**Background**
Builders of model helicopters and small cars need a fast mini servo with metal gears for tail rotors, swashplates and steering. It turns a horn to the angle that the receiver commands. We make components for such models on our own lines, so the servo should go together in short, straight moves and come apart again for repair.

**Goals**
- Travel of 90° each way from neutral, under control.
- At 6 V: 0.08 s per 60° (750°/s) unloaded, 0.235 N·m at stall (2.4 kg on a 10 mm arm) and 0.08 N·m sustained.
- A jammed linkage or an over-driven horn must not destroy the drive.
- Every gear can be replaced in a hobby workshop without soldering.
- Factory cost of no more than €9.

**Constraints**
- 50,000 a year.
- The body drops into a frame opening of 36.5 × 15.7 mm, which has a notch for the lead at one end. Four 4.2 mm fixing holes lie on 42.5 × 8 mm.
- No more than 37 mm high, output shaft included, and no more than 30 g with its lead.
- The horn has a 25-tooth spline, 5.9 mm across, and is held by an M3 screw.
- Supply of 4.8 to 6 V from the receiver. The command is a pulse, 1520 µs at neutral, at up to 333 Hz.
- A 250 mm lead ends in the usual three-pole servo plug at 2.54 mm pitch. A pull of 40 N on the lead must not reach the electronics.
- Use is outdoors, in dust and vibration. Water sealing is not required.

---

**A ratio between two limits**

The opening settles the motor first. A body 15.2 mm wide leaves 0.25 mm a side in the frame. With 1 mm walls and draft, about 12.9 mm is left inside at the top of the motor bay, so a round motor can be 12 mm across. I take a coreless one, 12 mm long: 21,000 rpm and 3.9 mN·m at 6 V, with a 4 Ω winding. A 20 mm motor would give more torque, but it would raise this layout from 32.8 to 40.8 mm, over the 37 mm limit.

About 0.2 Ω in lead and bridge and 0.2 mN·m of drag leave some 3.5 mN·m at stall. At an estimated 72% gear efficiency, 0.235 N·m needs a ratio of at least 0.235 / (0.0035 × 0.72) = 93. Speed caps it at 21,000 × 6 / 750 = 168. I settle on 118.7:1. The parts must carry the motor's full torque, 3.9 mN·m × 118.7 × 0.72 = 0.33 N·m, not just the rating.

**Four stages in 13 mm of width**

For this ratio three equal stages would each need 4.9:1, which is 9 teeth into 44. At module 0.3 such a wheel is 13.5 mm over its tips, and the gear room is about 13.1 mm wide. At 93:1 they would just fit, but with no torque to spare. So there are four stages: 9:36, 9:36 and 11:34 at module 0.3, then 10:24 at module 0.5.

Spread along the body, one more axis at 6.75 mm would push the motor 4 mm out through the end wall. I fold the train onto three axes instead. The first and third gears share a middle pin, 8.6 mm from the output. The second gear turns directly above the motor, 6.75 mm further on.

That puts a gear pin where the motor pinion already is. A hood moulded on the gear deck covers the pinion and carries the pin. The second wheel is a bell that reaches down round the hood, with 0.15 mm of air a side, to the first pinion. A window in the hood lets the first wheel in to the motor pinion. The price is that the first gear has to be slid in sideways before its pin is pressed.

**The last tooth**

Pinion tooth forces at full motor torque grow from 2.9 N at the motor to 11, 32 and 60 N. The output wheel is 12.6 mm across, 0.18 mm from each side wall, because a larger wheel lowers the last force. Its mesh is 2.7 mm wide.

Both meshes of the third gear push its pin the same way, 60 + 30 = 90 N. Taken at one point, 4.9 mm up the 7.8 mm between deck and bush, that bends the 1.5 mm pin to about 510 MPa. Hardened 100Cr6 carries this: it yields above 1,500 MPa and stands about 700 MPa in reversed bending.

The three pinions on the pins are phosphor bronze, so they run greased without bushes; the motor's is brass. The bronze ones are turned, broached and hobbed from end to end. One end is turned down, and its tooth stubs bite into the wheel. The first and third wheels are hard-anodised aluminium 7075, which saves mass; the second is brass, turned to a bell with a 0.45 mm wall.

The output gear carries teeth, stop lug, horn spline and a slot for the sensor. Cutting all that from bar takes a string of operations, and the €9 aim rules them out. Pressed and sintered steel forms them together. Turning and grinding are then left for the ends and the bearing fits, with the whole gear hardened in between, and nickel plating finishes it.

The output runs in two ball bearings, 6 × 10 × 2.5 mm in the roof and 4 × 7 × 2 mm inside the wheel, 7.1 mm apart at their middles. Plain holes in the mouldings would be cheaper, but their wear would show directly as horn play.

**Knowing the angle, and stopping**

A magnetic sensor would not wear. A 5 kΩ potentiometer costs less and fits under the deck, so I use that. Its shaft rises through the hollow spigot of the lower bearing into an acetal coupler in the output gear. Crush ribs take up the play on both sides of the coupler.

The controller stops at ±90°. At ±100° a lug on the output gear meets posts in the top case. The contact is about 2 mm² at 5.7 mm radius, so 0.33 N·m gives 58 N and roughly 28 MPa on the nylon.

A stalled winding makes 1.43² × 4 = 8 W. After 2 s of stall the controller therefore holds the bridge to 30% duty. The bridge is good for 5 A, against 2.8 A for a moment as the motor reverses.

**Three mouldings and one lead**

The case is PA6-GF30 in three pieces: a cover, a middle case with the gear deck, and a top case. At 50,000 a year moulds pay, and each can be a straight-pull one. The hood's window and the lead's notch have edges leaning 3° or a little more, so the mould halves shut there without slides.

The ears belong to the top case. The upper bearing's load thus reaches the frame without crossing a seam. Four 1.6 × 22 mm screws pass up through cover and middle case and form their own threads in the top case, so there are no inserts.

The moulds' core pins are trimmed to the gear centres after the first shots. The middle pin's seats must then stay within ±0.05 mm of their place from the output. The seat in the deck also has to grip. It varies by 0.035 mm each way about a press of 0.015 mm, so a wide one would leave 0.02 mm of play. How tight its core pin must be trimmed is to be settled on those shots. The second pin's seat and the upper bearing's pocket can come out just as loose, the lower bearing's spigot and the bushes' seats up to 0.01 mm loose; all need the same care.

The board lies under the motor, whose tabs are soldered straight into it. Three looped wires reach the potentiometer. The lead leaves through a rubber grommet bonded to its wires, and an inner flange passes a pull into the wall.

**Putting it together**

The first gear slides under the hood and the middle pin is pressed through it. The second pin and lower bearing follow. The motor enters from below and takes its two screws from above. Potentiometer, board and lead go in from below as one soldered harness. The second gear, the output gear with its coupler, and the third gear drop on from above. Top case, cover and four screws close it, and the controller stores its neutral at the final test. Every move is straight and at most 25 mm long.

For repair, the same four screws free the top case, and three gears lift out. The first gear stays on its pressed pin, since a press light enough for pliers would risk play in the deck. It is changed with the middle case, a spare that comes with this gear, both pins and the lower bearing fitted. Motor and board move over together, still soldered. They drop 17 mm to clear the old case, which takes 24 mm of potentiometer wire, and the loops hold 26 mm. The potentiometer's screws can then be reached, and the transmitter's trim takes up any small shift of neutral.

**Check against the brief**

- Travel: met, ±90° with stops at ±100°.
- Speed: to be tested. The motor alone would allow 1,060°/s, and I estimate 0.07 s for 60° from rest.
- Stall torque: to be tested. I estimate about 0.3 N·m against 0.235.
- Sustained 0.08 N·m: to be tested. It puts about 0.8 W into the winding.
- Jam and over-travel: to be tested. I estimate a winding below 120 °C in a long stall. Impact on the stops is not covered by the static figure, and there is no slip clutch, so a crash goes through the teeth. What teeth and posts survive has to be worked out, and a slip device added if that falls short.
- Gear replacement: missed for the motor pinion, which is pressed onto a soldered motor. The other four gears meet it, the first one together with its middle case. Before release, the motor must unplug from the board, so that it can be changed together with its pinion. Still to be worked out is a contact for its tabs that fits the 1.5 mm between board and cover, carries 2.8 A and stays tight in vibration. The model doesn't have it yet.
- Cost: not costed; quotes for all parts are still to be obtained. The sintered output gear, the potentiometer, the slide-free case moulds and the thread-forming screws serve it.
- Volume: the moulded, sintered and bar-turned parts suit 50,000 a year; line rates are to be tested.
- Opening and holes: met, 36.0 × 15.2 mm, or 36.4 mm over the grommet's soft rim, which leaves only 0.1 mm; holes of 4.2 mm on 42.5 × 8 mm.
- Height: met, 32.8 mm from screw heads to spline tip.
- Mass: met, 25 g and 1.7 g of wires, about 27 g of the 30 g allowed. The rest covers the board's parts, which aren't weighed but have only about 0.5 cm³ of room.
- Spline and horn screw: met, 25 teeth at 5.9 mm, M3 thread 5 mm deep.
- Supply and command: to be tested on a built board.
- Lead and plug: met, 250 mm with three poles at 2.54 mm.
- Lead pull of 40 N: to be tested.
- Dust and vibration: to be tested. Stepped seams and the grommet hold dust back, but the shaft has no seal, against dust or water. The upper bearing is an open one, so it must get a shield, or the shaft a seal.

Two weak spots remain. Free play at the horn is just under 1° by estimate, which a tail rotor will notice; it comes from the backlash that moulded gear centres need and from the play on the pins. I have yet to ask the buyer what a tail rotor allows; less play needs tighter centres and pin fits. Flank pressure in the last stage is estimated at 970 MPa at full motor torque, which is more than bronze endures for long, so wear there will probably set the life. Before release the third pinion must become hardened steel with a bronze-lined bore, and the mesh be recalculated; the model still has solid bronze.

design.py (build123d, millimetres) builds the pieces and their assembly, and ends with product, the parts list, where each made piece names the folder of its shop programs. Its other words: bodies: what moves as one, the first standing still; joins: how the copies of a body hold; joints: a tree, each at 0 in the pose drawn; stops: copies that meet at the end of a range; couples: gears, screws, belts and cables; cables: drawn only; order: each copy with the way it comes from, and how far; show: about six seconds of the product at work; yearly: how many are made in a year; spec: the ratings, loads, sizes and flows of such a product; drives: what moves each axis; tools: tool points with their payload; tolerances: datums, sizes and fits that matter, by piece. Part 1 of 2:

FILE: design.py
"""Mini digital metal-gear servo: a motor, four spur stages and a potentiometer in a three-piece case."""
from collections import namedtuple
from math import acos, cos, pi, radians, sin, tan

from build123d import *


# ---- Case. Heights are from the underside of the bottom cover; the output end is +x.
LENGTH, WIDTH, HEIGHT = 36.0, 15.2, 29.0
CORNER_R, EDGE_R, COVER_R = 0.7, 0.15, 0.3
DRAFT = 0.6
SHUT_OFF = 3  # lean of the edges at which the mould's halves shut on each other
LOW_SEAM, HIGH_SEAM = 1.6, 16.4
WALL, TOP_WALL, ROOF_WALL = 1.0, 0.9, 1.0
STEP_PLAY = 0.05  # a side, in the stepped seams
LEAD_IN, BEVEL = 0.3, 0.2  # on seats and sockets; on small parts
NYLON_PRESS, PIN_PRESS = 0.03, 0.015  # interference in the mouldings: of bearings and bushes, and of the gear pins
PIN_BAND, SPIGOT_BAND, POCKET_BAND = 0.035, 0.04, 0.05  # each way, on the moulded seats of pins and bushes, and of the two bearings
CRUSH, CRUSH_R, CRUSH_LEAD = 0.045, 0.25, 0.3  # crush ribs and pips

# ---- Top case
SHOULDER_Z, STEP_FOOT_Z, LEDGE_Z, ROOF_Z = 24.8, 26.8, 27.9, 28.4
STEP_FOOT_X, STEP_TOP_X, LEDGE_END_X = -9.6, -9.1, 9.0
CEILING_X = -5.0  # where the ceiling under the shoulders turns level
CROWN_W, CROWN_X0, CROWN_X1, CROWN_SLOPE, CROWN_R = 13.2, -14.3, 13.2, 28, 0.4
PAD_X, PAD_L, PAD_RIM, PAD_SLOPE, PAD_R = -7.3, 8.8, 0.6, 22, 0.25
DIMPLE_D, DIMPLE_DEPTH, PIP_D = 2.0, 0.2, 0.9
BOSS_D, SHAFT_HOLE_D = 12.4, 6.3
EAR_SPAN, EAR_W, EAR_Z, EAR_T, EAR_TAPER, EAR_R = 48.6, 14.7, 19.2, 2.0, 0.2, 0.5
MOUNT_X, MOUNT_Y, MOUNT_D, MOUNT_SLOT = 42.5, 8.0, 4.2, 2.6  # mini servo mounting pattern; frame opening 36.5 x 15.7 with a notch for the lead
SEAT_WALL, RELIEF = 0.8, 0.2  # round bearing and bushes
STOP_L, STOP_Z, WEB_X0, WEB_X1 = 1.8, 23.1, -3.9, 2.25  # stop posts and the web that they hang from

# ---- Case screws
SCREW_X, SCREW_Y = 16.4, 6.0
SCREW_D, SCREW_L, SCREW_PITCH = 1.6, 22.0, 0.5
SCREW_HEAD_D, SCREW_HEAD_H = 2.3, 0.7
NOTCH_DEPTH, NOTCH_R = 0.5, 1.2
CLEAR_D, PILOT_D, PILOT_TOP = 1.7, 1.4, 23.4
POST_R, TOP_POST_R, BAY_R, INSIDE_R = 1.7, 1.6, 0.4, 0.3
STAND = SCREW_HEAD_H - NOTCH_DEPTH  # the servo stands on its screw heads

# ---- Axes
OUTPUT_X = 6.1
LAST_CENTRES, FIRST_CENTRES = 8.6, 6.75  # the moulds' core pins are trimmed to these, and to the seats' diameters, after the first shots
CENTRE_ZONE = 0.1  # position of the middle pin's seats in deck and roof, from the output's
MIDDLE_X = OUTPUT_X - LAST_CENTRES
MOTOR_X = MIDDLE_X - FIRST_CENTRES
TRAVEL, OVERTRAVEL = 90, 10  # the controller's limit each way from neutral, and from there to the hard stop
STOP_AT = TRAVEL + OVERTRAVEL

# ---- Gears: involute spur teeth, 118.7:1 in all
# topped: turned off the tip diameter; backlash: off this gear's finished teeth
Teeth = namedtuple("Teeth", "module count shift topped backlash", defaults=[0.0, 0.015])
PRESSURE_ANGLE, ROOT_FILLET = 20, 0.3
MOTOR_TEETH, WHEEL1_TEETH = Teeth(0.3, 9, 0.55, 0.12, 0.03), Teeth(0.3, 36, -0.55, backlash=0.03)
PINION1_TEETH, WHEEL2_TEETH = Teeth(0.3, 9, 0.55, 0.12), Teeth(0.3, 36, -0.55, backlash=0.025)
PINION2_TEETH, WHEEL3_TEETH = Teeth(0.3, 11, 0.5, 0.03), Teeth(0.3, 34, -0.5, 0.1)
PINION3_TEETH, OUTPUT_TEETH = Teeth(0.5, 10, 0.55, 0.13, 0.03), Teeth(0.5, 24, -0.34, 0.06)
GREASE = "synthetic gear grease with PTFE, NLGI 2, -40 to 130 C"  # 0.15 g in all, on teeth, bores, pins and thrust faces
BREAK = 0.1  # chamfer on turned edges
END_PLAY = 0.05  # drawn under each gear
GEAR_FLOAT, OUTPUT_FLOAT = 0.25, 0.2  # along the axes, between deck and roof
PIN_D, MIDDLE_PIN_L, SECOND_PIN_L = 1.5, 11.8, 8.0
PIN_PLAY = 0.015  # H7/f7 in the pinions, off the pin; with the teeth it leaves just under 1 degree of free play at the output
BUSH_BORE = 1.55  # room for both pins at once, as their distance differs between the moulded deck and roof; under load they lean on the bushes
SOCKET_D = PIN_D - PIN_PLAY - PIN_PRESS
Pinion = namedtuple("Pinion", "teeth length seat_d seat_l press mouth")  # press: interference of the seat in its wheel; mouth: chamfer of the bore
PINION1 = Pinion(PINION1_TEETH, 2.6, 2.9, 0.8, 0.03, BEVEL)
PINION2 = Pinion(PINION2_TEETH, 3.85, 3.5, 1.35, 0.04, LEAD_IN)
PINION3 = Pinion(PINION3_TEETH, 4.95, 5.0, 1.75, 0.04, LEAD_IN)
WHEEL1_T, WHEEL2_T, WHEEL3_T = 0.8, 1.1, 1.6
BELL_D, BELL_BORE, BELL_H, BELL_WEB = 6.6, 5.7, 3.9, 1.2
MOTOR_PINION_L, MOTOR_PINION_BORE = 1.6, 1.0

# ---- Gear deck of the middle case
DECK_UNDER, DECK_Z = 15.5, 17.0
THRUST_D, THRUST_Z = 3.2, 17.3
PIN_PAD_D, PIN_PAD_T, MOTOR_GAP = 3.6, 0.9, 0.3  # the middle pin runs through the deck and stands on this pad, beside the motor
TONGUE_T, TONGUE_Z = 1.2, 19.8  # at both ends; they guide the top case before the pins meet their bushes
HOOD_D, HOOD_BORE, HOOD_OPEN_X, HOOD_UNDER, HOOD_Z, SECOND_PIN_Z = 5.4, 3.8, 0.95, 18.7, 21.0, 19.3
SPIGOT_FOOT_D, SPIGOT_Z, SPIGOT_BORE = 5.0, 18.7, 2.3
RIB_T, POT_RIB_H, LEDGE_OUT, MOTOR_LEDGE_X = 0.9, 2.8, 0.7, -12.8
GEAR1_Z = THRUST_Z + END_PLAY
GEAR2_Z = HOOD_Z + END_PLAY
GEAR3_Z = GEAR1_Z + PINION1.length + END_PLAY
BUSH_Z = THRUST_Z + PINION1.length + PINION3.length + GEAR_FLOAT
BUSH_D, BUSH_L, BUSH_FLANGE_D, BUSH_FLANGE_T, BUSH_HOLE_TOP = 3.0, 2.3, 4.2, 0.4, 27.5
SEAT_Z = BUSH_Z + BUSH_FLANGE_T  # underside of the seats in the roof

# ---- Ball bearings: each is pressed against a shoulder of its moulding, and the output gear slips into the upper and over the lower
Bearing = namedtuple("Bearing", "bore outside width race")
UPPER = Bearing(6.0, 10.0, 2.5, 7.4)  # MR106
LOWER = Bearing(4.0, 7.0, 2.0, 5.2)  # MR74
UPPER_RELIEF_D, LOWER_RELIEF_D = 8.6, 6.0
UPPER_Z = 25.55
POCKET_TOP, RELIEF_TOP = UPPER_Z + UPPER.width, 28.2
SLIP = 0.01  # of the ground journal and seat, before plating
POCKET_D, SPIGOT_D = UPPER.outside - NYLON_PRESS, LOWER.bore + NYLON_PRESS
JOURNAL_D, SEAT_D = UPPER.bore - SLIP, LOWER.outside + SLIP

# ---- Output gear; its heights, except TIP_Z, are from the underside of its wheel
SPLINE_COUNT, SPLINE_D, SPLINE_ROOT_D, SPLINE_LAND, SPLINE_FLOOR = 25, 5.9, 5.4, 0.2, 0.12  # 25T servo horn spline
TIP_Z, SPLINE_L, SPLINE_TIP_R = 32.6, 4.2, 0.9
OUTPUT_L = TIP_Z - SPIGOT_Z
OUTPUT_FACE, SHANK_D, SHANK_R = 4.0, 6.5, 0.2  # the shank clears the third wheel and ends in the upper bearing's shoulder
SHANK_TOP, JOURNAL_TOP, SPLINE_FOOT = UPPER_Z - OUTPUT_FLOAT - SPIGOT_Z, POCKET_TOP - SPIGOT_Z, OUTPUT_L - SPLINE_L
HORN_THREAD, HORN_PITCH, HORN_DEPTH, HORN_DRILL_DEPTH = 3.0, 0.5, 5.0, 6.2  # M3 horn screw
LUG_W, LUG_H, PUNCH_DRAFT = 2.0, 2.4, 5  # the stop lug on the wheel
SLOT_L, SLOT_W, SLOT_TOP = 5.4, 3.0, 3.8  # drives the coupler
COUPLER_T, KEY_PLAY = 1.5, 0.1
GATE_ROOM = 0.7  # between the coupler's flat ends and the slot's, for the gate's vestige
COUPLER_L = SLOT_L - 2 * GATE_ROOM
OUTER_RIB_PITCH, INNER_RIB_PITCH = 1.8, 0.9  # crush ribs of the coupler

# ---- Motor
MOTOR_D, MOTOR_L, MOTOR_BOSS_D, MOTOR_BOSS_H = 12.0, 12.0, 4.0, 0.8
MOTOR_SHAFT_D, MOTOR_SHAFT_L = 1.0, 2.95
KNURL_D, KNURL_ROOT_D, KNURL_COUNT = 1.09, 0.93, 12
MOTOR_SCREW_Y, MOTOR_SCREW_D, MOTOR_SCREW_PITCH, MOTOR_SCREW_L, MOTOR_THREAD_L = 4.5, 1.6, 0.35, 3.0, 2.2
MOTOR_CLEAR_D, MOTOR_SINK_D, MOTOR_SINK, PILOT_PLAY = 1.8, 3.4, 0.2, 0.05
MOTOR_SEAT_D, MOTOR_SEAT_TOP = MOTOR_BOSS_D + PILOT_PLAY, DECK_UNDER + MOTOR_BOSS_H + BREAK
TAB_Y, TAB_W, TAB_T, TAB_L, TAB_HOLE_D = 4.0, 0.8, 0.2, 1.6, 1.0
CUP_BORE, CUP_D, CUP_TOP, CUP_FLOOR, CUP_BOTTOM, AIR_GAP, BRUSH_FLOOR = 9.2, 10.4, -2.9, -9.5, -10.3, 0.2, -11.0  # the winding
MOTOR_SCREW_HEAD_D, MOTOR_SCREW_HEAD_H, SHAFT_PLAY = 3.2, 1.3, 0.04
FILM_L, FILM_W, FILM_T, FILM_R = 10.0, 6.0, 0.1, 1.0

# ---- Potentiometer
POT_W, POT_H, POT_BOSS_D, POT_BOSS_H = 9.0, 3.8, 3.5, 0.6
POT_SHAFT_D, POT_FLATS, POT_SHAFT_L, POT_FLATS_L = 2.0, 1.2, 6.8, 2.0
POT_TAG_X, POT_TAG_PITCH, POT_TAG_L, POT_TAG_W, POT_TAG_T = 2.5, 2.5, 1.8, 1.0, 0.3
POT_CORNER, WIPER_D, WIPER_T = 1.0, 6.0, 0.6
POT_SCREW_DOME_D, POT_SCREW_HEAD_H, POT_SCREW_WASHER_T = 2.8, 1.1, 0.4
POT_SCREW_SPAN, POT_SCREW_L, POT_SCREW_HEAD_D, POT_POST_D, POT_PILOT_TOP = 12.0, 4.0, 4.6, 3.2, 16.2
POT_PLAY, POT_PROUD, POT_CRUSH_PITCH = 0.1, 0.05, 5.4  # to the ribs, taken up by crush ribs; over the posts, so that both heads clamp it as they seat
POT_SCREW_X = [OUTPUT_X + side * POT_SCREW_SPAN / 2 for side in (-1, 1)]
POT_RIB_X = [OUTPUT_X + side * (POT_W / 2 + POT_PLAY + RIB_T / 2) for side in (-1, 1)]

# ---- Board, bottom cover and lead
BOARD_L, BOARD_W, BOARD_T, BOARD_R, BOARD_Z = 29.0, 12.8, 0.8, 1.0, 2.4
LEAD_PAD_X, POT_PAD_X, PAD_PITCH, WIRE_HOLE_D = 12.2, 9.4, 2.0, 0.7
FLOOR_T, LIP_T, CLAMP_PIP_H, CLAMP_PIP_Y = 0.9, 0.8, 0.2, 6.0
BOARD_LEDGE_X = [MOTOR_LEDGE_X, *POT_RIB_X]
WIRE_D, LEAD_L = 1.0, 250.0
POT_WIRE_D, POT_WIRE_R, POT_LOOP_X, POT_LOOP_Y, POT_LOOP_PITCH = 0.5, 1.6, -0.4, 3.4, 0.8
LEAD_Z = BOARD_Z + BOARD_T + WIRE_D / 2
NECK_W, NECK_H, FLANGE_OVER = 5.4, 2.6, 0.7  # grommet, as it sits in its notch
NOTCH_TOP = LEAD_Z + NECK_H / 2
FLANGE_T, RIM_T = 1.5, 0.4  # inside, against a pull on the lead; outside, low enough for the frame opening
SQUEEZE = 0.4  # its free neck is larger by this: 20% of the rubber in height, and as much beside the wires
PLUG_L, PLUG_W, PLUG_T, PLUG_PITCH = 14.0, 7.8, 2.6, 2.54  # JR servo plug
PLUG_BEVEL, SOCKET_W, SOCKET_DEPTH, WINDOW_Y, WINDOW_W, WINDOW_L, WINDOW_DEPTH = 0.6, 0.9, 6.0, 10.0, 1.2, 2.5, 0.5
EXIT_R, EXIT_TURN, EXIT_RUN, COIL_R, COIL_TURN = 4.2, 65, 17.0, 10.8, 1105

CORNERS = [(sx * SCREW_X, sy * SCREW_Y) for sx in (-1, 1) for sy in (-1, 1)]
UP, DOWN = (0, 0, 1), (0, 0, -1)
BASE = (Align.CENTER, Align.CENTER, Align.MIN)
HANG = (Align.CENTER, Align.CENTER, Align.MAX)


def lean(z):
    """How far the case's walls stand in at height z; they are widest at the low seam."""
    return abs(z - LOW_SEAM) * tan(radians(DRAFT))


def tip_d(t):
    return t.module * (t.count + 2 + 2 * t.shift) - t.topped


def root_d(t):
    return t.module * (t.count - 2.5 + 2 * t.shift)


def half_pitch(t):
    return 180 / t.count


def outline(z, inset=0.0, longer=0.0):
    """The outside of the case at height z."""
    with BuildSketch(Plane.XY.offset(z)) as plan:
        RectangleRounded(LENGTH - 2 * (lean(z) + inset - longer), WIDTH - 2 * (lean(z) + inset), CORNER_R)
    return plan.sketch


def bay(z, inset, post_r, corner_r=BAY_R):
    """The room between the walls and the four screw posts, at height z."""
    with BuildSketch(Plane.XY.offset(z)) as plan:
        Rectangle(LENGTH - 2 * inset, WIDTH - 2 * inset)
        with GridLocations(2 * (SCREW_X + post_r), 2 * (SCREW_Y + post_r), 2, 2):
            RectangleRounded(4 * post_r, 4 * post_r, post_r, mode=Mode.SUBTRACT)
        if corner_r:
            fillet([v for v in plan.vertices() if abs(v.X) > LENGTH / 2 - inset - 0.01 or abs(v.Y) > WIDTH / 2 - inset - 0.01], corner_r)
    return plan.sketch


def side_view(points):
    """A closed outline of (x, z) points."""
    with BuildSketch(Plane.XZ) as view:
        with BuildLine():
            Polyline(*points, close=True)
        make_face()
    return view.sketch


def gaps(t, closed=0):
    """The tooth gaps of a gear with a tooth on +x; closed: so many are left out on each side of that tooth."""
    alpha, pitch_r = radians(PRESSURE_ANGLE), t.module * t.count / 2
    base_r, root_r, end_r = pitch_r * cos(alpha), root_d(t) / 2, tip_d(t) / 2 + 0.01
    width = t.module * (pi / 2 - 2 * t.shift * tan(alpha)) + t.backlash

    def on_flank(r, side):
        phi = acos(min(base_r / r, 1))
        angle = width / (2 * pitch_r) - tan(alpha) + alpha + tan(phi) - phi
        return (r * cos(angle), side * r * sin(angle))

    with BuildSketch() as gap:
        with BuildLine():
            for side in (-1, 1):
                flank = [on_flank(base_r + (end_r - base_r) * (k / 4) ** 1.5, side) for k in range(5)]
                Line(on_flank(root_r, side), flank[0])
                Spline(*flank)
                Line(flank[-1], (end_r + t.module, 0))
            ThreePointArc(on_flank(root_r, -1), (root_r, 0), on_flank(root_r, 1))
        make_face()
        fillet(gap.vertices().sort_by(Axis.X)[:2], ROOT_FILLET * t.module)
    count = t.count - 2 * closed
    with BuildSketch() as pattern:
        with PolarLocations(0, count, (1 + 2 * closed) * half_pitch(t), 2 * count * half_pitch(t)):
            add(gap.sketch)
    return pattern.sketch


def serration():
    """The corners of the horn spline's section."""
    step, land, floor = 2 * pi / SPLINE_COUNT, SPLINE_LAND / SPLINE_D, SPLINE_FLOOR / SPLINE_ROOT_D
    tooth = [(SPLINE_D, -land), (SPLINE_D, land), (SPLINE_ROOT_D, step / 2 - floor), (SPLINE_ROOT_D, step / 2 + floor)]
    return [(d / 2 * cos(k * step + angle), d / 2 * sin(k * step + angle)) for k in range(SPLINE_COUNT) for d, angle in tooth]


def cross_recess(z, across):
    with BuildSketch(Plane.XY.offset(z)) as cross:
        Rectangle(across, across / 4)
        Rectangle(across / 4, across)
    return cross.sketch


# ---------------------------------------------------------------- case
def top_room():
    """The gear room of the top case: under the shoulders, and up into the crown"""
    slope, end = tan(radians(CROWN_SLOPE)), LENGTH / 2
    inward, eaves = ROOF_WALL / cos(radians(CROWN_SLOPE)), SHOULDER_Z - ROOF_WALL
    with BuildPart() as walls:
        loft([bay(z, lean(z) + TOP_WALL, TOP_POST_R + lean(z) - lean(HIGH_SEAM)) for z in (HIGH_SEAM, ROOF_Z)], ruled=True)
    with BuildPart() as crown:
        for z in (eaves, ROOF_Z - ROOF_WALL):
            x0, x1 = CROWN_X0 + inward - (ROOF_Z - z) * slope, CROWN_X1 - inward + (ROOF_Z - z) * slope
            with BuildSketch(Plane.XY.offset(z)):
                with Locations(((x0 + x1) / 2, 0)):
                    RectangleRounded(x1 - x0, CROWN_W - 2 * TOP_WALL + 2 * (lean(ROOF_Z) - lean(z)), TOP_POST_R)
        loft(ruled=True)
        fillet(crown.faces().sort_by(Axis.Z)[-1].edges(), INSIDE_R)
        add(walls.part, mode=Mode.INTERSECT)
    with BuildPart() as room:
        add(walls.part)
        ceiling = [(-end, HIGH_SEAM), (end, HIGH_SEAM), (end, eaves), (LEDGE_END_X, LEDGE_Z - ROOF_WALL), (CEILING_X, LEDGE_Z - ROOF_WALL), (-end, eaves)]
        extrude(side_view(ceiling), WIDTH, both=True, mode=Mode.INTERSECT)
        fillet([e for e in room.edges() if e.bounding_box().min.Z > eaves - 0.1 and (abs(e.center().Y) > 1 or abs(e.center().X) > SCREW_X)], INSIDE_R)
        add(crown.part)
    return room.part


def stop_post(width):
    """The post on the +y side: the output's lug meets its leaning face flat"""
    foot, slope = SPIGOT_Z + OUTPUT_FACE, tan(radians(PUNCH_DRAFT))
    with BuildPart() as post:
        with BuildSketch(Plane.YZ.rotated((0, 0, STOP_AT))):
            Polygon(*[(LUG_W / 2 - (z - foot) * slope, z) for z in (SEAT_Z, STOP_Z)], (LUG_W / 2 + STOP_L, STOP_Z), (LUG_W / 2 + STOP_L, SEAT_Z), align=None)
        extrude(amount=WIDTH)
        Box(LENGTH, width, HEIGHT, align=BASE, mode=Mode.INTERSECT)
        Cylinder(POCKET_D / 2 + LEAD_IN, HEIGHT, align=BASE, mode=Mode.SUBTRACT)
    return post.part


def make_top_case():
    end, slope = LENGTH / 2 - lean(SHOULDER_Z), tan(radians(CROWN_SLOPE))
    back_draft = 2 * (lean(EAR_Z) - lean(HIGH_SEAM))  # the end walls under the ears draw downward
    pad_h = HEIGHT - ROOF_Z
    pad_in = pad_h * tan(radians(PAD_SLOPE))
    with BuildPart() as crown:
        foot = SHOULDER_Z - 0.5
        run, x0, x1 = (ROOF_Z - foot) * slope, PAD_X - PAD_L / 2, PAD_X + PAD_L / 2
        with BuildSketch(Plane.XY.offset(foot)):
            Rectangle(LENGTH, CROWN_W + 2 * (lean(ROOF_Z) - lean(foot)))
        extrude(amount=HEIGHT + 1 - foot, taper=DRAFT)
        profile = [(CROWN_X0 - run, foot), (CROWN_X1 + run, foot), (CROWN_X1, ROOF_Z), (x1, ROOF_Z), (x1 - pad_in, HEIGHT),
                   (x0 + pad_in, HEIGHT), (x0, ROOF_Z), (CROWN_X0, ROOF_Z)]
        extrude(side_view(profile), WIDTH, both=True, mode=Mode.INTERSECT)
        fillet([e for e in crown.edges() if foot + 1 < e.center().Z < ROOF_Z - 1], CROWN_R)
        fillet(crown.faces().sort_by(Axis.Z)[-1].edges().filter_by(Axis.Y), PAD_R)
        fillet([e for e in crown.edges() if e.center().Z > ROOF_Z - 0.01 and (abs(e.center().Y) > 1 or abs(e.center().X - PAD_X) > PAD_L / 2 + 1)], EDGE_R)
    with BuildPart() as shoulders:
        extrude(outline(EAR_Z, longer=back_draft), ROOF_Z - EAR_Z, taper=DRAFT)
        rise = [(STEP_FOOT_Z - SHOULDER_Z) / (end + STEP_FOOT_X), (LEDGE_Z - SHOULDER_Z) / (end - LEDGE_END_X)]
        profile = [(-end - 1, EAR_Z), (end + 1, EAR_Z), (end + 1, SHOULDER_Z - rise[1]), (LEDGE_END_X, LEDGE_Z), (STEP_TOP_X, LEDGE_Z),
                   (STEP_FOOT_X, STEP_FOOT_Z), (-end - 1, SHOULDER_Z - rise[0])]
        extrude(side_view(profile), WIDTH, both=True, mode=Mode.INTERSECT)
        fillet([e for e in shoulders.edges() if e.center().Z > SHOULDER_Z - 0.5 and (abs(e.center().Y) > 1 or abs(e.center().X) > end - 1)], EDGE_R)
    with BuildPart() as ears:
        with BuildSketch(Plane.XY.offset(EAR_Z)) as plan:
            Rectangle(EAR_SPAN, EAR_W)
            with GridLocations(MOUNT_X, MOUNT_Y, 2, 2):
                Circle(MOUNT_D / 2, mode=Mode.SUBTRACT)
            with GridLocations(EAR_SPAN, MOUNT_Y, 2, 2):
                Rectangle(EAR_SPAN - MOUNT_X, MOUNT_SLOT, mode=Mode.SUBTRACT)
            fillet([v for v in plan.vertices() if abs(v.X) > EAR_SPAN / 2 - 0.01], EAR_R)
        extrude(amount=EAR_T, taper=DRAFT)
        for side in (-1, 1):
            wedge = [(side * LENGTH / 2, EAR_Z), (side * EAR_SPAN / 2, EAR_Z), (side * EAR_SPAN / 2, EAR_Z + EAR_TAPER)]
            extrude(side_view(wedge), WIDTH, both=True, mode=Mode.SUBTRACT)
    with BuildPart() as boss:
        with Locations((OUTPUT_X, 0, ROOF_Z)):
            Cylinder(BOSS_D / 2, pad_h, align=BASE)
        fillet(boss.edges().sort_by(Axis.Z)[-1], EDGE_R)
    inside = WIDTH - 2 * lean(LEDGE_Z) - TOP_WALL
    room, post = top_room(), stop_post(inside)
    with BuildPart() as case:
        loft([outline(HIGH_SEAM), outline(EAR_Z, longer=back_draft)], ruled=True)
        add([shoulders.part, crown.part, ears.part, boss.part])
        with BuildSketch(Plane.XY.offset(HEIGHT)):  # recess of the pad
            with Locations((PAD_X, 0)):
                Rectangle(PAD_L - 2 * (pad_in + PAD_RIM), CROWN_W - 2 * PAD_RIM)
        extrude(amount=-pad_h, taper=PAD_SLOPE, mode=Mode.SUBTRACT)
        with Locations((PAD_X, 0, ROOF_Z)):  # dimple with a pip in its middle
            Cone(DIMPLE_D / 2 - DIMPLE_DEPTH, DIMPLE_D / 2, DIMPLE_DEPTH, align=HANG, mode=Mode.SUBTRACT)
            Cone(PIP_D / 2, PIP_D / 2 - DIMPLE_DEPTH, DIMPLE_DEPTH, align=HANG)
        add(room, mode=Mode.SUBTRACT)
        # Seats for the upper bearing and the pin bushes, tied to each other and to the walls
        with BuildSketch(Plane.XY.offset(SEAT_Z)):
            with Locations((OUTPUT_X, 0)):
                Circle(UPPER.outside / 2 + SEAT_WALL)
            with Locations((MIDDLE_X, 0), (MOTOR_X, 0)):
                Circle(BUSH_D / 2 + SEAT_WALL)
            with Locations((MIDDLE_X, 0)):
                Rectangle(2 * FIRST_CENTRES, RIB_T)
                Rectangle(LAST_CENTRES, BUSH_D, align=(Align.MIN, Align.CENTER))
        extrude(amount=ROOF_Z - ROOF_WALL - SEAT_Z)
        with Locations((OUTPUT_X + WEB_X0, 0, SEAT_Z)):
            Box(WEB_X1 - WEB_X0, inside, LEDGE_Z - ROOF_WALL / 2 - SEAT_Z, align=(Align.MIN, Align.CENTER, Align.MIN))
        with Locations((OUTPUT_X, 0)):
            add([post, post.mirror(Plane.XZ)])
        with Locations((OUTPUT_X, 0, SEAT_Z)):
            Cylinder(POCKET_D / 2, POCKET_TOP - SEAT_Z, align=BASE, mode=Mode.SUBTRACT)
            Cylinder(UPPER_RELIEF_D / 2, RELIEF_TOP - SEAT_Z, align=BASE, mode=Mode.SUBTRACT)
            Cylinder(SHAFT_HOLE_D / 2, HEIGHT - SEAT_Z, align=BASE, mode=Mode.SUBTRACT)
            Cone(POCKET_D / 2 + LEAD_IN, POCKET_D / 2, LEAD_IN, align=BASE, mode=Mode.SUBTRACT)
        with Locations((MIDDLE_X, 0, SEAT_Z), (MOTOR_X, 0, SEAT_Z)):
            Cylinder(BUSH_D / 2, BUSH_HOLE_TOP - SEAT_Z, align=BASE, mode=Mode.SUBTRACT)
            Cone(BUSH_D / 2 + LEAD_IN, BUSH_D / 2, LEAD_IN, align=BASE, mode=Mode.SUBTRACT)
        with Locations(*[(x, y, HIGH_SEAM) for x, y in CORNERS]):  # pilot holes
            Cylinder(PILOT_D / 2, PILOT_TOP - HIGH_SEAM, align=BASE, mode=Mode.SUBTRACT)
            Cone(CLEAR_D / 2, PILOT_D / 2, SCREW_PITCH, align=BASE, mode=Mode.SUBTRACT)
    return case.part


def grommet_notch():
    """The notch in the output end's wall, with a flared mouth and leaning flanks"""
    throat = LOW_SEAM + 2 * LEAD_IN
    flank = [(NECK_W / 2 + LEAD_IN, LOW_SEAM), (NECK_W / 2, throat), (NECK_W / 2 - (NOTCH_TOP - throat) * tan(radians(SHUT_OFF)), NOTCH_TOP)]
    with BuildPart() as notch:
        with BuildSketch(Plane.YZ.offset(LENGTH / 2)):
            Polygon(*flank, *[(-y, z) for y, z in reversed(flank)], align=None)
        extrude(amount=2 * WALL, both=True)
    return notch.part


def pinion_room():
    """The room under the hood. It narrows from the motor's seat, so that the edges of its window lean by 3 degrees"""
    with BuildPart() as room:
        with Locations((MOTOR_X, 0, MOTOR_SEAT_TOP)):
            Cone(MOTOR_SEAT_D / 2, HOOD_BORE / 2, HOOD_UNDER - MOTOR_SEAT_TOP, align=BASE)
    return room.part


def make_middle_case():
    half_way = (LOW_SEAM + HIGH_SEAM) / 2
    with BuildPart() as hood:  # covers the motor pinion and carries the second gear's pin
        with Locations((MOTOR_X, 0, DECK_Z)):
            Cylinder(HOOD_D / 2, HOOD_Z - DECK_Z, align=BASE)
        with Locations((MOTOR_X + HOOD_OPEN_X + HOOD_D / 2, 0, DECK_Z)):
            Box(HOOD_D, HOOD_D, HOOD_Z - DECK_Z, align=BASE, mode=Mode.SUBTRACT)
        with Locations((MOTOR_X, 0, HOOD_UNDER)):
            Cylinder(HOOD_BORE / 2, HOOD_Z - HOOD_UNDER, align=BASE)
    with BuildPart() as room:  # for motor, potentiometer and board
        loft([bay(z, WALL + lean(z), POST_R + lean(z)) for z in (LOW_SEAM, DECK_UNDER)], ruled=True)
        fillet(room.faces().sort_by(Axis.Z)[-1].edges(), INSIDE_R)
    step_inset, step_post_r = lean(HIGH_SEAM) + TOP_WALL + STEP_PLAY, TOP_POST_R + STEP_PLAY
    with BuildPart() as tongues:
        with BuildSketch(Plane.XY.offset(DECK_Z - LEAD_IN)):
            with GridLocations(LENGTH - 2 * step_inset - TONGUE_T, 0, 2, 1):
                RectangleRounded(TONGUE_T, 2 * (SCREW_Y - step_post_r), BAY_R)
        extrude(amount=TONGUE_Z - DECK_Z + LEAD_IN, taper=DRAFT)
        chamfer(tongues.edges().group_by(Axis.Z)[-1], LEAD_IN)
    with BuildPart() as pin_pad:
        with Locations((MIDDLE_X, 0, DECK_UNDER)):
            Cylinder(PIN_PAD_D / 2, PIN_PAD_T, align=HANG)
        with Locations((MOTOR_X, 0, DECK_UNDER)):
            Cylinder(MOTOR_D / 2 + MOTOR_GAP, PIN_PAD_T, align=HANG, mode=Mode.SUBTRACT)
    windows = [pinion_room(), grommet_notch()]
    with BuildPart() as case:
        extrude(outline(LOW_SEAM), HIGH_SEAM - LOW_SEAM, taper=DRAFT)
        # The gear deck stands up into the top case and locates it
        extrude(bay(HIGH_SEAM, step_inset, step_post_r), DECK_Z - HIGH_SEAM)
        chamfer(case.faces().sort_by(Axis.Z)[-1].edges(), LEAD_IN)
        add(room.part, mode=Mode.SUBTRACT)
        add([hood.part, tongues.part, pin_pad.part])
        with Locations((MIDDLE_X, 0, DECK_Z)):
            Cylinder(THRUST_D / 2, THRUST_Z - DECK_Z, align=BASE)
        with Locations((OUTPUT_X, 0, DECK_Z)):  # spigot for the lower bearing
            Cylinder(SPIGOT_FOOT_D / 2, SPIGOT_Z - DECK_Z, align=BASE)
            Cylinder(SPIGOT_D / 2, SPIGOT_Z + LOWER.width - BREAK - DECK_Z, align=BASE)
        chamfer(case.edges().filter_by(GeomType.CIRCLE).filter_by(lambda e: abs(e.radius - SPIGOT_D / 2) < 1e-6).sort_by(Axis.Z)[-1], LEAD_IN)
        fillet(case.edges().filter_by(GeomType.CIRCLE).filter_by(lambda e: abs(e.radius - SPIGOT_FOOT_D / 2) < 1e-6).sort_by(Axis.Z)[0], INSIDE_R)
        # Ribs that key the potentiometer, and the posts for its screws
        with BuildSketch(Plane.XY.offset(DECK_UNDER)):
            with Locations(*[(x, 0) for x in POT_RIB_X]):
                Rectangle(RIB_T, WIDTH - WALL)
        extrude(amount=-POT_RIB_H)
        with Locations(*[(x, 0, DECK_UNDER) for x in POT_SCREW_X]):
            Cone(POT_POST_D / 2 - POT_H * tan(radians(DRAFT)), POT_POST_D / 2, POT_H - POT_PROUD, align=HANG)
        with Locations((OUTPUT_X, 0, DECK_UNDER)):
            Box(POT_W + 2 * POT_PLAY, POT_W, POT_H, align=HANG, mode=Mode.SUBTRACT)
            with GridLocations(POT_W + 2 * (CRUSH_R - CRUSH), POT_CRUSH_PITCH, 2, 2):  # crush ribs keep it from turning
                Cylinder(CRUSH_R, POT_RIB_H - 2 * CRUSH_LEAD, align=HANG)
                with Locations((0, 0, 2 * CRUSH_LEAD - POT_RIB_H)):
                    Cone(CRUSH_R - POT_PLAY - 2 * CRUSH, CRUSH_R, CRUSH_LEAD, align=HANG)
        # Ledges that the board lies against
        top = BOARD_Z + BOARD_T
        grow = lean(DECK_UNDER) - lean(top)
        with BuildSketch(Plane.XY.offset(DECK_UNDER)):
            with Locations(*[(x, side * (WIDTH / 2 - WALL - grow)) for x in BOARD_LEDGE_X for side in (-1, 1)]):
                Rectangle(RIB_T + 2 * grow, 2 * LEDGE_OUT)
        extrude(amount=top - DECK_UNDER, taper=DRAFT)
        with Locations((MOTOR_X, 0, DECK_UNDER)):
            Cylinder(MOTOR_SEAT_D / 2, MOTOR_SEAT_TOP - DECK_UNDER, align=BASE, mode=Mode.SUBTRACT)
            Cone(MOTOR_BOSS_D / 2 + LEAD_IN, MOTOR_SEAT_D / 2, LEAD_IN, align=BASE, mode=Mode.SUBTRACT)
            with GridLocations(0, 2 * MOTOR_SCREW_Y, 1, 2):
                Cylinder(MOTOR_CLEAR_D / 2, DECK_Z - DECK_UNDER, align=BASE, mode=Mode.SUBTRACT)
        with Locations(*[(MOTOR_X, side * MOTOR_SCREW_Y, DECK_Z) for side in (-1, 1)]):
            Cylinder(MOTOR_SINK_D / 2, MOTOR_SINK, align=HANG, mode=Mode.SUBTRACT)
        with Locations((OUTPUT_X, 0, DECK_UNDER)):
            Cylinder((POT_BOSS_D + POT_PLAY) / 2, POT_BOSS_H + BREAK, align=BASE, mode=Mode.SUBTRACT)
            Cone(POT_BOSS_D / 2 + LEAD_IN, (POT_BOSS_D + POT_PLAY) / 2, LEAD_IN, align=BASE, mode=Mode.SUBTRACT)
            Cylinder(SPIGOT_BORE / 2, HOOD_Z - DECK_UNDER, align=BASE, mode=Mode.SUBTRACT)
        for x, floor, mouth in ((MIDDLE_X, DECK_UNDER, THRUST_Z), (MOTOR_X, SECOND_PIN_Z, HOOD_Z)):  # pin sockets
            with Locations((x, 0, mouth)):
                Cylinder(SOCKET_D / 2, mouth - floor, align=HANG, mode=Mode.SUBTRACT)
                Cone(SOCKET_D / 2, SOCKET_D / 2 + BEVEL, LEAD_IN, align=HANG, mode=Mode.SUBTRACT)
        with Locations(*[(x, 0, POT_PILOT_TOP) for x in POT_SCREW_X]):
            Cylinder(PILOT_D / 2, POT_PILOT_TOP - DECK_UNDER + POT_H, align=HANG, mode=Mode.SUBTRACT)
        with Locations(*[(x, 0, DECK_UNDER - POT_H + POT_PROUD) for x in POT_SCREW_X]):
            Cone(CLEAR_D / 2, PILOT_D / 2, LEAD_IN, align=BASE, mode=Mode.SUBTRACT)
        with Locations(*[(x, y, half_way) for x, y in CORNERS]):  # screw holes, cored from both ends
            mouth_r = CLEAR_D / 2 + lean(half_way)
            Cone(CLEAR_D / 2, mouth_r, HIGH_SEAM - half_way, align=BASE, mode=Mode.SUBTRACT)
            Cone(mouth_r, CLEAR_D / 2, half_way - LOW_SEAM, align=HANG, mode=Mode.SUBTRACT)
        add(windows, mode=Mode.SUBTRACT)
    return case.part


def make_bottom_cover():
    with BuildPart() as cover:
        extrude(outline(LOW_SEAM), -LOW_SEAM, taper=DRAFT)
        # The lip enters the middle case
        extrude(bay(LOW_SEAM, WALL + STEP_PLAY, POST_R + STEP_PLAY), BOARD_Z - CLAMP_PIP_H - LOW_SEAM)
        chamfer(cover.faces().sort_by(Axis.Z)[-1].edges(), LEAD_IN)
        inset = WALL + STEP_PLAY + LIP_T
        extrude(bay(FLOOR_T, inset, POST_R + STEP_PLAY + LIP_T), BOARD_Z - FLOOR_T, mode=Mode.SUBTRACT)
        fillet(cover.edges().filter_by_position(Axis.Z, FLOOR_T - 0.01, FLOOR_T + 0.01).filter_by(lambda e: e.bounding_box().size.Z < 0.01), INSIDE_R)
        # Six pips crush as the screws close the cover, and clamp the board against its ledges
        with Locations(*[(x, side * CLAMP_PIP_Y, BOARD_Z - CLAMP_PIP_H) for x in BOARD_LEDGE_X for side in (-1, 1)]):
            Cone(CLAMP_PIP_H, CLAMP_PIP_H / 2, CLAMP_PIP_H + CRUSH, align=BASE)
        with Locations((LENGTH / 2 - inset, 0, LOW_SEAM)):  # room for the grommet's flange
            Box(2 * inset, NECK_W + 2 * (FLANGE_OVER + BREAK), BOARD_Z - LOW_SEAM, align=BASE, mode=Mode.SUBTRACT)
        with Locations((LENGTH / 2 - WALL / 2, 0, LOW_SEAM)):  # the tongue closes the notch and squeezes the grommet
            Box(WALL, NECK_W - 2 * STEP_PLAY, LEAD_Z - NECK_H / 2 - LOW_SEAM, align=BASE)
        with BuildSketch():  # notches for the screw heads
            with GridLocations(2 * (SCREW_X + NOTCH_R), 2 * (SCREW_Y + NOTCH_R), 2, 2):
                RectangleRounded(4 * NOTCH_R, 4 * NOTCH_R, NOTCH_R)
        extrude(amount=NOTCH_DEPTH, mode=Mode.SUBTRACT)
        fillet(cover.faces().sort_by(Axis.Z)[0].edges(), COVER_R)
        with Locations(*CORNERS):
            Cylinder(CLEAR_D / 2, LOW_SEAM, align=BASE, mode=Mode.SUBTRACT)
    return cover.part


# ---------------------------------------------------------------- gear train
def pinion(p):
    """A pinion that runs greased on its pin; the teeth at z = 0 are turned down to the seat that bites into its wheel.
    The press closes the bore, so the bore is sized last, with the wheel on."""
    bore, seat, tip = PIN_D / 2, (p.seat_d + p.press) / 2, tip_d(p.teeth) / 2
    with BuildPart() as gear:
        revolve(side_view([(bore + p.mouth, 0), (seat - BREAK, 0), (seat, BREAK), (seat, p.seat_l), (tip, p.seat_l), (tip, p.length - BREAK),
                           (tip - BREAK, p.length), (bore + p.mouth, p.length), (bore, p.length - p.mouth), (bore, p.mouth)]), Axis.Z)
        extrude(gaps(p.teeth), p.length, dir=UP, mode=Mode.SUBTRACT)
    return gear.part


def flat_wheel(teeth, thickness, bore_d):
    """A hard-anodised aluminium wheel, its teeth at their size over the coat; its pinion enters from the top."""
    with BuildPart() as gear:
        Cylinder(tip_d(teeth) / 2, thickness, align=BASE)
        extrude(gaps(teeth), thickness, dir=UP, mode=Mode.SUBTRACT)
        with Locations((0, 0, thickness)):
            CounterSinkHole(bore_d / 2, bore_d / 2 + BREAK, counter_sink_angle=90)
    return gear.part


def make_first_pinion():
    return pinion(PINION1)


def make_second_pinion():
    return pinion(PINION2)


def make_third_pinion():
    return pinion(PINION3)


def make_first_wheel():
    return flat_wheel(WHEEL1_TEETH, WHEEL1_T, PINION1.seat_d)


def make_third_wheel():
    return flat_wheel(WHEEL3_TEETH, WHEEL3_T, PINION3.seat_d)


def make_second_wheel():
    """A bell that reaches down round the hood to the first pinion."""
    with BuildPart() as gear:
        Cylinder(BELL_D / 2, BELL_H, align=BASE)
        chamfer(gear.edges().sort_by(Axis.Z)[-1], BEVEL)
        Cylinder(tip_d(WHEEL2_TEETH) / 2, WHEEL2_T, align=BASE)
        extrude(gaps(WHEEL2_TEETH), WHEEL2_T, dir=UP, mode=Mode.SUBTRACT)
        Cylinder(BELL_BORE / 2, BELL_H - BELL_WEB, align=BASE, mode=Mode.SUBTRACT)
        with Locations((0, 0, BELL_H)):
            CounterSinkHole(PINION2.seat_d / 2, PINION2.seat_d / 2 + BREAK, counter_sink_angle=90)
    return gear.part


def make_motor_pinion():
    with BuildPart() as gear:
        Cylinder(tip_d(MOTOR_TEETH) / 2, MOTOR_PINION_L, align=BASE)
        chamfer(gear.edges().filter_by(GeomType.CIRCLE), BREAK)
        extrude(gaps(MOTOR_TEETH), MOTOR_PINION_L, dir=UP, mode=Mode.SUBTRACT)
        Cylinder(MOTOR_PINION_BORE / 2, MOTOR_PINION_L, align=BASE, mode=Mode.SUBTRACT)
        Cone(MOTOR_PINION_BORE / 2 + BEVEL, MOTOR_PINION_BORE / 2, BEVEL, align=BASE, mode=Mode.SUBTRACT)
    return gear.part


def output_wheel():
    """The output gear's wheel, shank and stop lug. The teeth under the lug never mesh and are left solid."""
    tip, lug_top = tip_d(OUTPUT_TEETH) / 2, OUTPUT_FACE + LUG_H
    with BuildPart() as lug:
        with BuildSketch(Plane.YZ):
            with Locations((0, OUTPUT_FACE)):
                Trapezoid(LUG_W, LUG_H, 90 - PUNCH_DRAFT, align=(Align.CENTER, Align.MIN))
        extrude(amount=tip)
        Cylinder(tip, lug_top, align=BASE, mode=Mode.INTERSECT)
    with BuildPart() as wheel:
        Cylinder(tip, OUTPUT_FACE, align=BASE)
        Cylinder(SHANK_D / 2, SHANK_TOP, align=BASE)
        fillet(wheel.edges().filter_by(GeomType.CIRCLE).filter_by(lambda e: abs(e.radius - SHANK_D / 2) < 1e-6).sort_by(Axis.Z)[0], SHANK_R)
        extrude(gaps(OUTPUT_TEETH, closed=1), OUTPUT_FACE, dir=UP, mode=Mode.SUBTRACT)
        add(lug.part)
    return wheel.part


def make_output_gear():
    journal, spline, seat = JOURNAL_D / 2, SPLINE_D / 2 + 0.01, SEAT_D / 2
    wheel = output_wheel()
    with BuildPart() as gear:
        revolve(side_view([(0, SHANK_TOP), (journal, SHANK_TOP), (journal, JOURNAL_TOP), (spline, JOURNAL_TOP + LEAD_IN),  # journal for MR106
                           (spline, OUTPUT_L), (0, OUTPUT_L)]), Axis.Z)
        fillet(gear.faces().sort_by(Axis.Z)[-1].edges(), SPLINE_TIP_R)
        with BuildSketch(Plane.XY.offset(SPLINE_FOOT)):
            Circle(SHANK_D / 2)
            Polygon(*serration(), align=None, mode=Mode.SUBTRACT)
        extrude(amount=SPLINE_L, mode=Mode.SUBTRACT)
        add(wheel)
        revolve(side_view([(0, 0), (seat + LEAD_IN, 0), (seat, LEAD_IN), (seat, LOWER.width), (LOWER_RELIEF_D / 2, LOWER.width),  # seat for MR74
                           (LOWER_RELIEF_D / 2, LOWER.width + RELIEF), (0, LOWER.width + RELIEF)]), Axis.Z, mode=Mode.SUBTRACT)
        with BuildSketch():
            SlotOverall(SLOT_L, SLOT_W)
        extrude(amount=SLOT_TOP, mode=Mode.SUBTRACT)
        core = (HORN_THREAD - HORN_PITCH) / 2
        with Locations((0, 0, OUTPUT_L)):
            CounterSinkHole(HORN_THREAD / 2, HORN_THREAD / 2 + BREAK, HORN_DEPTH, counter_sink_angle=90)
            Cylinder(core, HORN_DRILL_DEPTH, align=HANG, mode=Mode.SUBTRACT)
        with Locations((0, 0, OUTPUT_L - HORN_DRILL_DEPTH)):
            Cone(0, core, core * tan(radians(20)), align=HANG, mode=Mode.SUBTRACT)
    return gear.part


def make_pin_bush():
    # Its body is knurled to grip in the roof, and drawn plain
    bore, body, flange = BUSH_BORE / 2, (BUSH_D + NYLON_PRESS) / 2, BUSH_FLANGE_D / 2
    with BuildPart() as bush:
        revolve(side_view([(bore + LEAD_IN, 0), (flange, 0), (flange, BUSH_FLANGE_T), (body, BUSH_FLANGE_T), (body, BUSH_L - LEAD_IN),
                           (body - LEAD_IN, BUSH_L), (bore, BUSH_L), (bore, LEAD_IN)]), Axis.Z)
    return bush.part


def make_coupler():
    """Crush ribs take up the play in the gear's slot and on the shaft's flats, so that the potentiometer follows without backlash."""
    rib_l, tip_r = COUPLER_T - CRUSH_LEAD - BEVEL, CRUSH_R - KEY_PLAY - CRUSH
    with BuildPart() as coupler:
        with BuildSketch():
            SlotOverall(SLOT_L - KEY_PLAY, SLOT_W - KEY_PLAY)
            Rectangle(COUPLER_L, SLOT_W, mode=Mode.INTERSECT)  # both ends are flat, so that it fits either way round
        extrude(amount=COUPLER_T)
        chamfer(coupler.faces().sort_by(Axis.Z)[-1].edges(), BEVEL)
        with BuildSketch():  # takes the flats of the potentiometer's shaft
            Circle((POT_SHAFT_D + KEY_PLAY) / 2)
            Rectangle(SLOT_L, POT_FLATS + KEY_PLAY, mode=Mode.INTERSECT)
        extrude(amount=COUPLER_T, mode=Mode.SUBTRACT)
        chamfer(coupler.faces().sort_by(Axis.Z)[0].inner_wires()[0].edges(), BREAK)
        with GridLocations(OUTER_RIB_PITCH, SLOT_W + 2 * (CRUSH - CRUSH_R), 2, 2):
            Cylinder(CRUSH_R, rib_l, align=BASE)
            with Locations((0, 0, rib_l)):
                Cone(CRUSH_R, tip_r, CRUSH_LEAD, align=BASE)
        with Locations((0, 0, COUPLER_T - rib_l)), GridLocations(INNER_RIB_PITCH, POT_FLATS - 2 * (CRUSH - CRUSH_R), 2, 2):
            Cylinder(CRUSH_R, rib_l, align=BASE)
            Cone(tip_r, CRUSH_R, CRUSH_LEAD, align=HANG)
    return coupler.part


# ---------------------------------------------------------------- electrics
def make_board():
    """Parts side up; it is fitted turned over."""
    with BuildPart() as board:
        with BuildSketch():
            RectangleRounded(BOARD_L, BOARD_W, BOARD_R)
            with Locations((MOTOR_X, -TAB_Y), (MOTOR_X, TAB_Y)):
                Circle(TAB_HOLE_D / 2, mode=Mode.SUBTRACT)
            with Locations(*[(x, k * PAD_PITCH) for x in (LEAD_PAD_X, POT_PAD_X) for k in (-1, 0, 1)]):
                Circle(WIRE_HOLE_D / 2, mode=Mode.SUBTRACT)
        extrude(amount=BOARD_T)
    return board.part


def make_insulator():
    with BuildPart() as film:
        with BuildSketch():
            RectangleRounded(FILM_L, FILM_W, FILM_R)
        extrude(amount=FILM_T)
    return film.part


def make_grommet():
    """Along x, about the middle of the wall; drawn free. It is bonded to the lead over its whole length and squeezed in its notch,
    so that a pull of 40 N goes through the inner flange into the wall and not to the board."""
    with BuildPart() as grommet:
        with BuildSketch(Plane.YZ):
            Rectangle(NECK_W + SQUEEZE, NECK_H + SQUEEZE)
        extrude(amount=WALL / 2, both=True)
        for x, thickness in ((WALL / 2, RIM_T), (-WALL / 2, -FLANGE_T)):
            with BuildSketch(Plane.YZ.offset(x)):
                RectangleRounded(NECK_W + 2 * FLANGE_OVER, NECK_H + 2 * FLANGE_OVER, FLANGE_OVER)
            extrude(amount=thickness)
        fillet(grommet.faces().sort_by(Axis.X)[-1].outer_wire().edges(), EDGE_R)
        with BuildSketch(Plane.YZ):
            SlotOverall(3 * WIRE_D, WIRE_D)
        extrude(amount=WALL + FLANGE_T, both=True, mode=Mode.SUBTRACT)
    return grommet.part


# ---------------------------------------------------------------- bought parts
def make_motor():
    """Can, magnet and brush cap; the mounting face is at z = 0. The cap is open behind the shaft, for the anvil that backs it while the pinion is pressed on."""
    r, bore = MOTOR_D / 2, (MOTOR_SHAFT_D + SHAFT_PLAY) / 2
    can, magnet = CUP_D / 2 + AIR_GAP, CUP_BORE / 2 - AIR_GAP
    with BuildPart() as motor:
        revolve(side_view([(bore, MOTOR_BOSS_H), (MOTOR_BOSS_D / 2 - BREAK, MOTOR_BOSS_H), (MOTOR_BOSS_D / 2, MOTOR_BOSS_H - BREAK), (MOTOR_BOSS_D / 2, 0),
                           (r - BEVEL, 0), (r, -BEVEL), (r, -MOTOR_L), (bore, -MOTOR_L), (bore, BRUSH_FLOOR), (can, BRUSH_FLOOR),
                           (can, CUP_TOP + AIR_GAP), (magnet, CUP_TOP + AIR_GAP), (magnet, CUP_FLOOR + END_PLAY), (bore, CUP_FLOOR + END_PLAY)]), Axis.Z)
        with GridLocations(0, 2 * MOTOR_SCREW_Y, 1, 2):
            Cylinder(MOTOR_SCREW_D / 2, MOTOR_THREAD_L, align=HANG, mode=Mode.SUBTRACT)
        with Locations((0, -TAB_Y, -MOTOR_L), (0, TAB_Y, -MOTOR_L)):
            Box(TAB_W, TAB_T, TAB_L, align=HANG)
        chamfer(motor.edges().filter_by(Axis.Y).group_by(Axis.Z)[0], LEAD_IN)  # pointed tabs find their holes in the board
    return motor.part


def make_motor_rotor():
    """Shaft with its knurled end, commutator disc and cup winding."""
    r, knurl, foot = MOTOR_SHAFT_D / 2, (KNURL_D + KNURL_ROOT_D) / 4, MOTOR_SHAFT_L - MOTOR_PINION_L
    with BuildPart() as rotor:
        revolve(side_view([(0, MOTOR_SHAFT_L), (r - BREAK, MOTOR_SHAFT_L), (knurl, MOTOR_SHAFT_L - BREAK), (knurl, foot), (r, foot),
                           (r, CUP_FLOOR), (CUP_BORE / 2, CUP_FLOOR), (CUP_BORE / 2, CUP_TOP), (CUP_D / 2, CUP_TOP), (CUP_D / 2, CUP_BOTTOM),
                           (r, CUP_BOTTOM), (r, BREAK - MOTOR_L), (0, BREAK - MOTOR_L)]), Axis.Z)
        # The straight knurl bites into the pinion's drilled bore; its ridges are drawn on its mean diameter, without the grooves
        with BuildSketch(Plane.XY.offset(MOTOR_SHAFT_L - BEVEL)):
            with PolarLocations(knurl, KNURL_COUNT):
                RegularPolygon(KNURL_D / 2 - knurl, 4)
        extrude(amount=2 * BEVEL - MOTOR_PINION_L)
    return rotor.part

def make_potentiometer():
    """The mounting face is at z = 0."""
    with BuildPart() as pot:
        Box(POT_W, POT_W, POT_H, align=HANG)
        chamfer(pot.edges().filter_by(Axis.Z), POT_CORNER)
        chamfer(pot.faces().sort_by(Axis.Z)[-1].edges(), LEAD_IN)
        Cylinder(POT_BOSS_D / 2, POT_BOSS_H, align=BASE)
        with Locations((0, 0, POT_BOSS_H)):
            Cylinder((POT_SHAFT_D + SHAFT_PLAY) / 2, POT_H, align=HANG, mode=Mode.SUBTRACT)
        with Locations((0, 0, -POT_H / 2)):
            Cylinder(WIPER_D / 2 + AIR_GAP, WIPER_T + 2 * END_PLAY, mode=Mode.SUBTRACT)
        with Locations(*[(POT_TAG_X, k * POT_TAG_PITCH, -POT_H) for k in (-1, 0, 1)]):
            Box(POT_TAG_T, POT_TAG_W, POT_TAG_L, align=HANG)
    return pot.part


def make_potentiometer_shaft():
    with BuildPart() as shaft:
        with Locations((0, 0, POT_SHAFT_L)):
            Cylinder(POT_SHAFT_D / 2, POT_SHAFT_L + POT_H - POT_BOSS_H - END_PLAY, align=HANG)
            with GridLocations(0, POT_FLATS + POT_SHAFT_D, 1, 2):
                Box(POT_SHAFT_D, POT_SHAFT_D, POT_FLATS_L, align=HANG, mode=Mode.SUBTRACT)
        chamfer(shaft.faces().sort_by(Axis.Z)[-1].edges(), BREAK)
        with Locations((0, 0, -POT_H / 2)):  # wiper disc
            Cylinder(WIPER_D / 2, WIPER_T)
    return shaft.part


def ring(bore_d, outside_d, width):
    with BuildPart() as part:
        Cylinder(outside_d / 2, width, align=BASE)
        Cylinder(bore_d / 2, width, align=BASE, mode=Mode.SUBTRACT)
        chamfer(part.edges().filter_by(GeomType.CIRCLE), BREAK)
    return part.part


def make_upper_inner_ring():
    return ring(UPPER.bore, UPPER.race, UPPER.width)


def make_upper_outer_ring():
    return ring(UPPER.race + SHAFT_PLAY, UPPER.outside, UPPER.width)


def make_lower_inner_ring():
    return ring(LOWER.bore, LOWER.race, LOWER.width)


def make_lower_outer_ring():
    return ring(LOWER.race + SHAFT_PLAY, LOWER.outside, LOWER.width)


def pin(length):
    with BuildPart() as part:
        Cylinder((PIN_D - PIN_PLAY) / 2, length, align=BASE)
        chamfer(part.edges().filter_by(GeomType.CIRCLE), PIN_D / 10)
    return part.part


def make_middle_pin():
    return pin(MIDDLE_PIN_L)


def make_second_pin():
    return pin(SECOND_PIN_L)


def screw(d, length, head_d, head_h, washer_d=0.0):
    """A cross-recessed pan-head screw; the head bears on z = 0."""
    with BuildPart() as part:
        Cylinder(head_d / 2, head_h, align=BASE)
        fillet(part.edges().sort_by(Axis.Z)[-1], 0.55 * head_h)
        Cylinder(d / 2, length, align=HANG)
        chamfer(part.edges().sort_by(Axis.Z)[0], d / 8)
        if washer_d:
            Cylinder(washer_d / 2, POT_SCREW_WASHER_T, align=BASE)
        extrude(cross_recess(head_h, 0.6 * head_d), -0.7 * head_h, mode=Mode.SUBTRACT)
    return part.part


def make_case_screw():
    return screw(SCREW_D, SCREW_L, SCREW_HEAD_D, SCREW_HEAD_H)


def make_motor_screw():
    return screw(MOTOR_SCREW_D, MOTOR_SCREW_L, MOTOR_SCREW_HEAD_D, MOTOR_SCREW_HEAD_H)


def make_potentiometer_screw():
    return screw(SCREW_D, POT_SCREW_L, POT_SCREW_DOME_D, POT_SCREW_HEAD_H, POT_SCREW_HEAD_D)


def make_plug():
    """The wires enter at y = 0; two bevels key it in the receiver."""
    with BuildPart() as plug:
        Box(PLUG_W, PLUG_L, PLUG_T, align=(Align.CENTER, Align.MIN, Align.MIN))
        chamfer(plug.edges().filter_by(Axis.Y).group_by(Axis.Z)[-1], PLUG_BEVEL)
        with BuildSketch(Plane.XZ.offset(-PLUG_L)):
            with Locations(*[(k * PLUG_PITCH, PLUG_T / 2) for k in (-1, 0, 1)]):
                Rectangle(SOCKET_W, SOCKET_W)
        extrude(amount=SOCKET_DEPTH, mode=Mode.SUBTRACT)
        with BuildSketch(Plane.XY.offset(PLUG_T)):  # windows over the contacts' lances
            with Locations(*[(k * PLUG_PITCH, WINDOW_Y) for k in (-1, 0, 1)]):
                Rectangle(WINDOW_W, WINDOW_L)
        extrude(amount=-WINDOW_DEPTH, mode=Mode.SUBTRACT)
    return plug.part


# ---------------------------------------------------------------- wiring
def lead_way(k):
    """Points and directions of the lead's wire k (-1, 0, 1), from its pad on the board to the plug."""
    z, side = STAND + LEAD_Z, k * WIRE_D
    out = LENGTH / 2 + 2 * RIM_T

    def on_arc(centre, radius, heading, height, fall=0.0):
        s, c = sin(radians(heading)), cos(radians(heading))
        return [centre[0] + (radius - side) * s, centre[1] - (radius - side) * c, height], [c, s, fall]

    way = [([LEAD_PAD_X, k * PAD_PITCH, z], [1, 0, 0]), ([LENGTH / 2 - WALL - FLANGE_T, side, z], [1, 0, 0])]
    way += [on_arc((out, EXIT_R), EXIT_R, heading, z) for heading in (0, EXIT_TURN)]
    s, c = sin(radians(EXIT_TURN)), cos(radians(EXIT_TURN))
    centre = (out + (EXIT_R - COIL_R) * s + EXIT_RUN * c, EXIT_R - (EXIT_R - COIL_R) * c + EXIT_RUN * s)
    steps, drop = 18, z - WIRE_D / 2
    for n in range(steps + 1):
        fall = -drop / (COIL_R * radians(COIL_TURN)) if 0 < n < steps else 0
        way.append(on_arc(centre, COIL_R, EXIT_TURN + COIL_TURN * n / steps, z - drop * n / steps, fall))
    tail = LEAD_L - EXIT_R * radians(EXIT_TURN) - EXIT_RUN - COIL_R * radians(COIL_TURN)
    x, y, _ = way[-1][0]
    way += [([x, y + tail / 2, WIRE_D / 2], [0, 1, 0]), ([x + side - k * PLUG_PITCH, y + tail, PLUG_T / 2], [0, 1, 0])]
    return [["case", point, direction] for point, direction in way]


def potentiometer_way(k):
    """From tag k to its pad, with a loop of slack that lets the board out of the case and lies clear of the driver's way to both screws."""
    x, z, r = OUTPUT_X + POT_TAG_X, STAND + DECK_UNDER - POT_H - POT_TAG_L, POT_WIRE_R
    tag_y, loop_y, pad_y = k * POT_TAG_PITCH, POT_LOOP_Y + k * POT_LOOP_PITCH, k * PAD_PITCH
    way = [([x, tag_y, z], DOWN), ([x - r, tag_y, z - r], [-1, 0, 0]), ([POT_LOOP_X, loop_y, z - r], [-1, 0, 0]),
           ([POT_LOOP_X - r, loop_y, z - 2 * r], DOWN), ([POT_LOOP_X, loop_y, z - 3 * r], [1, 0, 0]), ([POT_PAD_X - r, pad_y, z - 3 * r], [1, 0, 0]),
           ([POT_PAD_X, pad_y, STAND + BOARD_Z + BOARD_T], DOWN)]
    return [["case", point, direction] for point, direction in way]


def place(x=0.0, y=0.0, z=0.0, turn=0.0, over=False):
    """A place in the case's heights; over: upside down."""
    return Location((x, y, STAND + z)) * Rot(0, 0, turn) * Rot(180 * over, 0, 0)
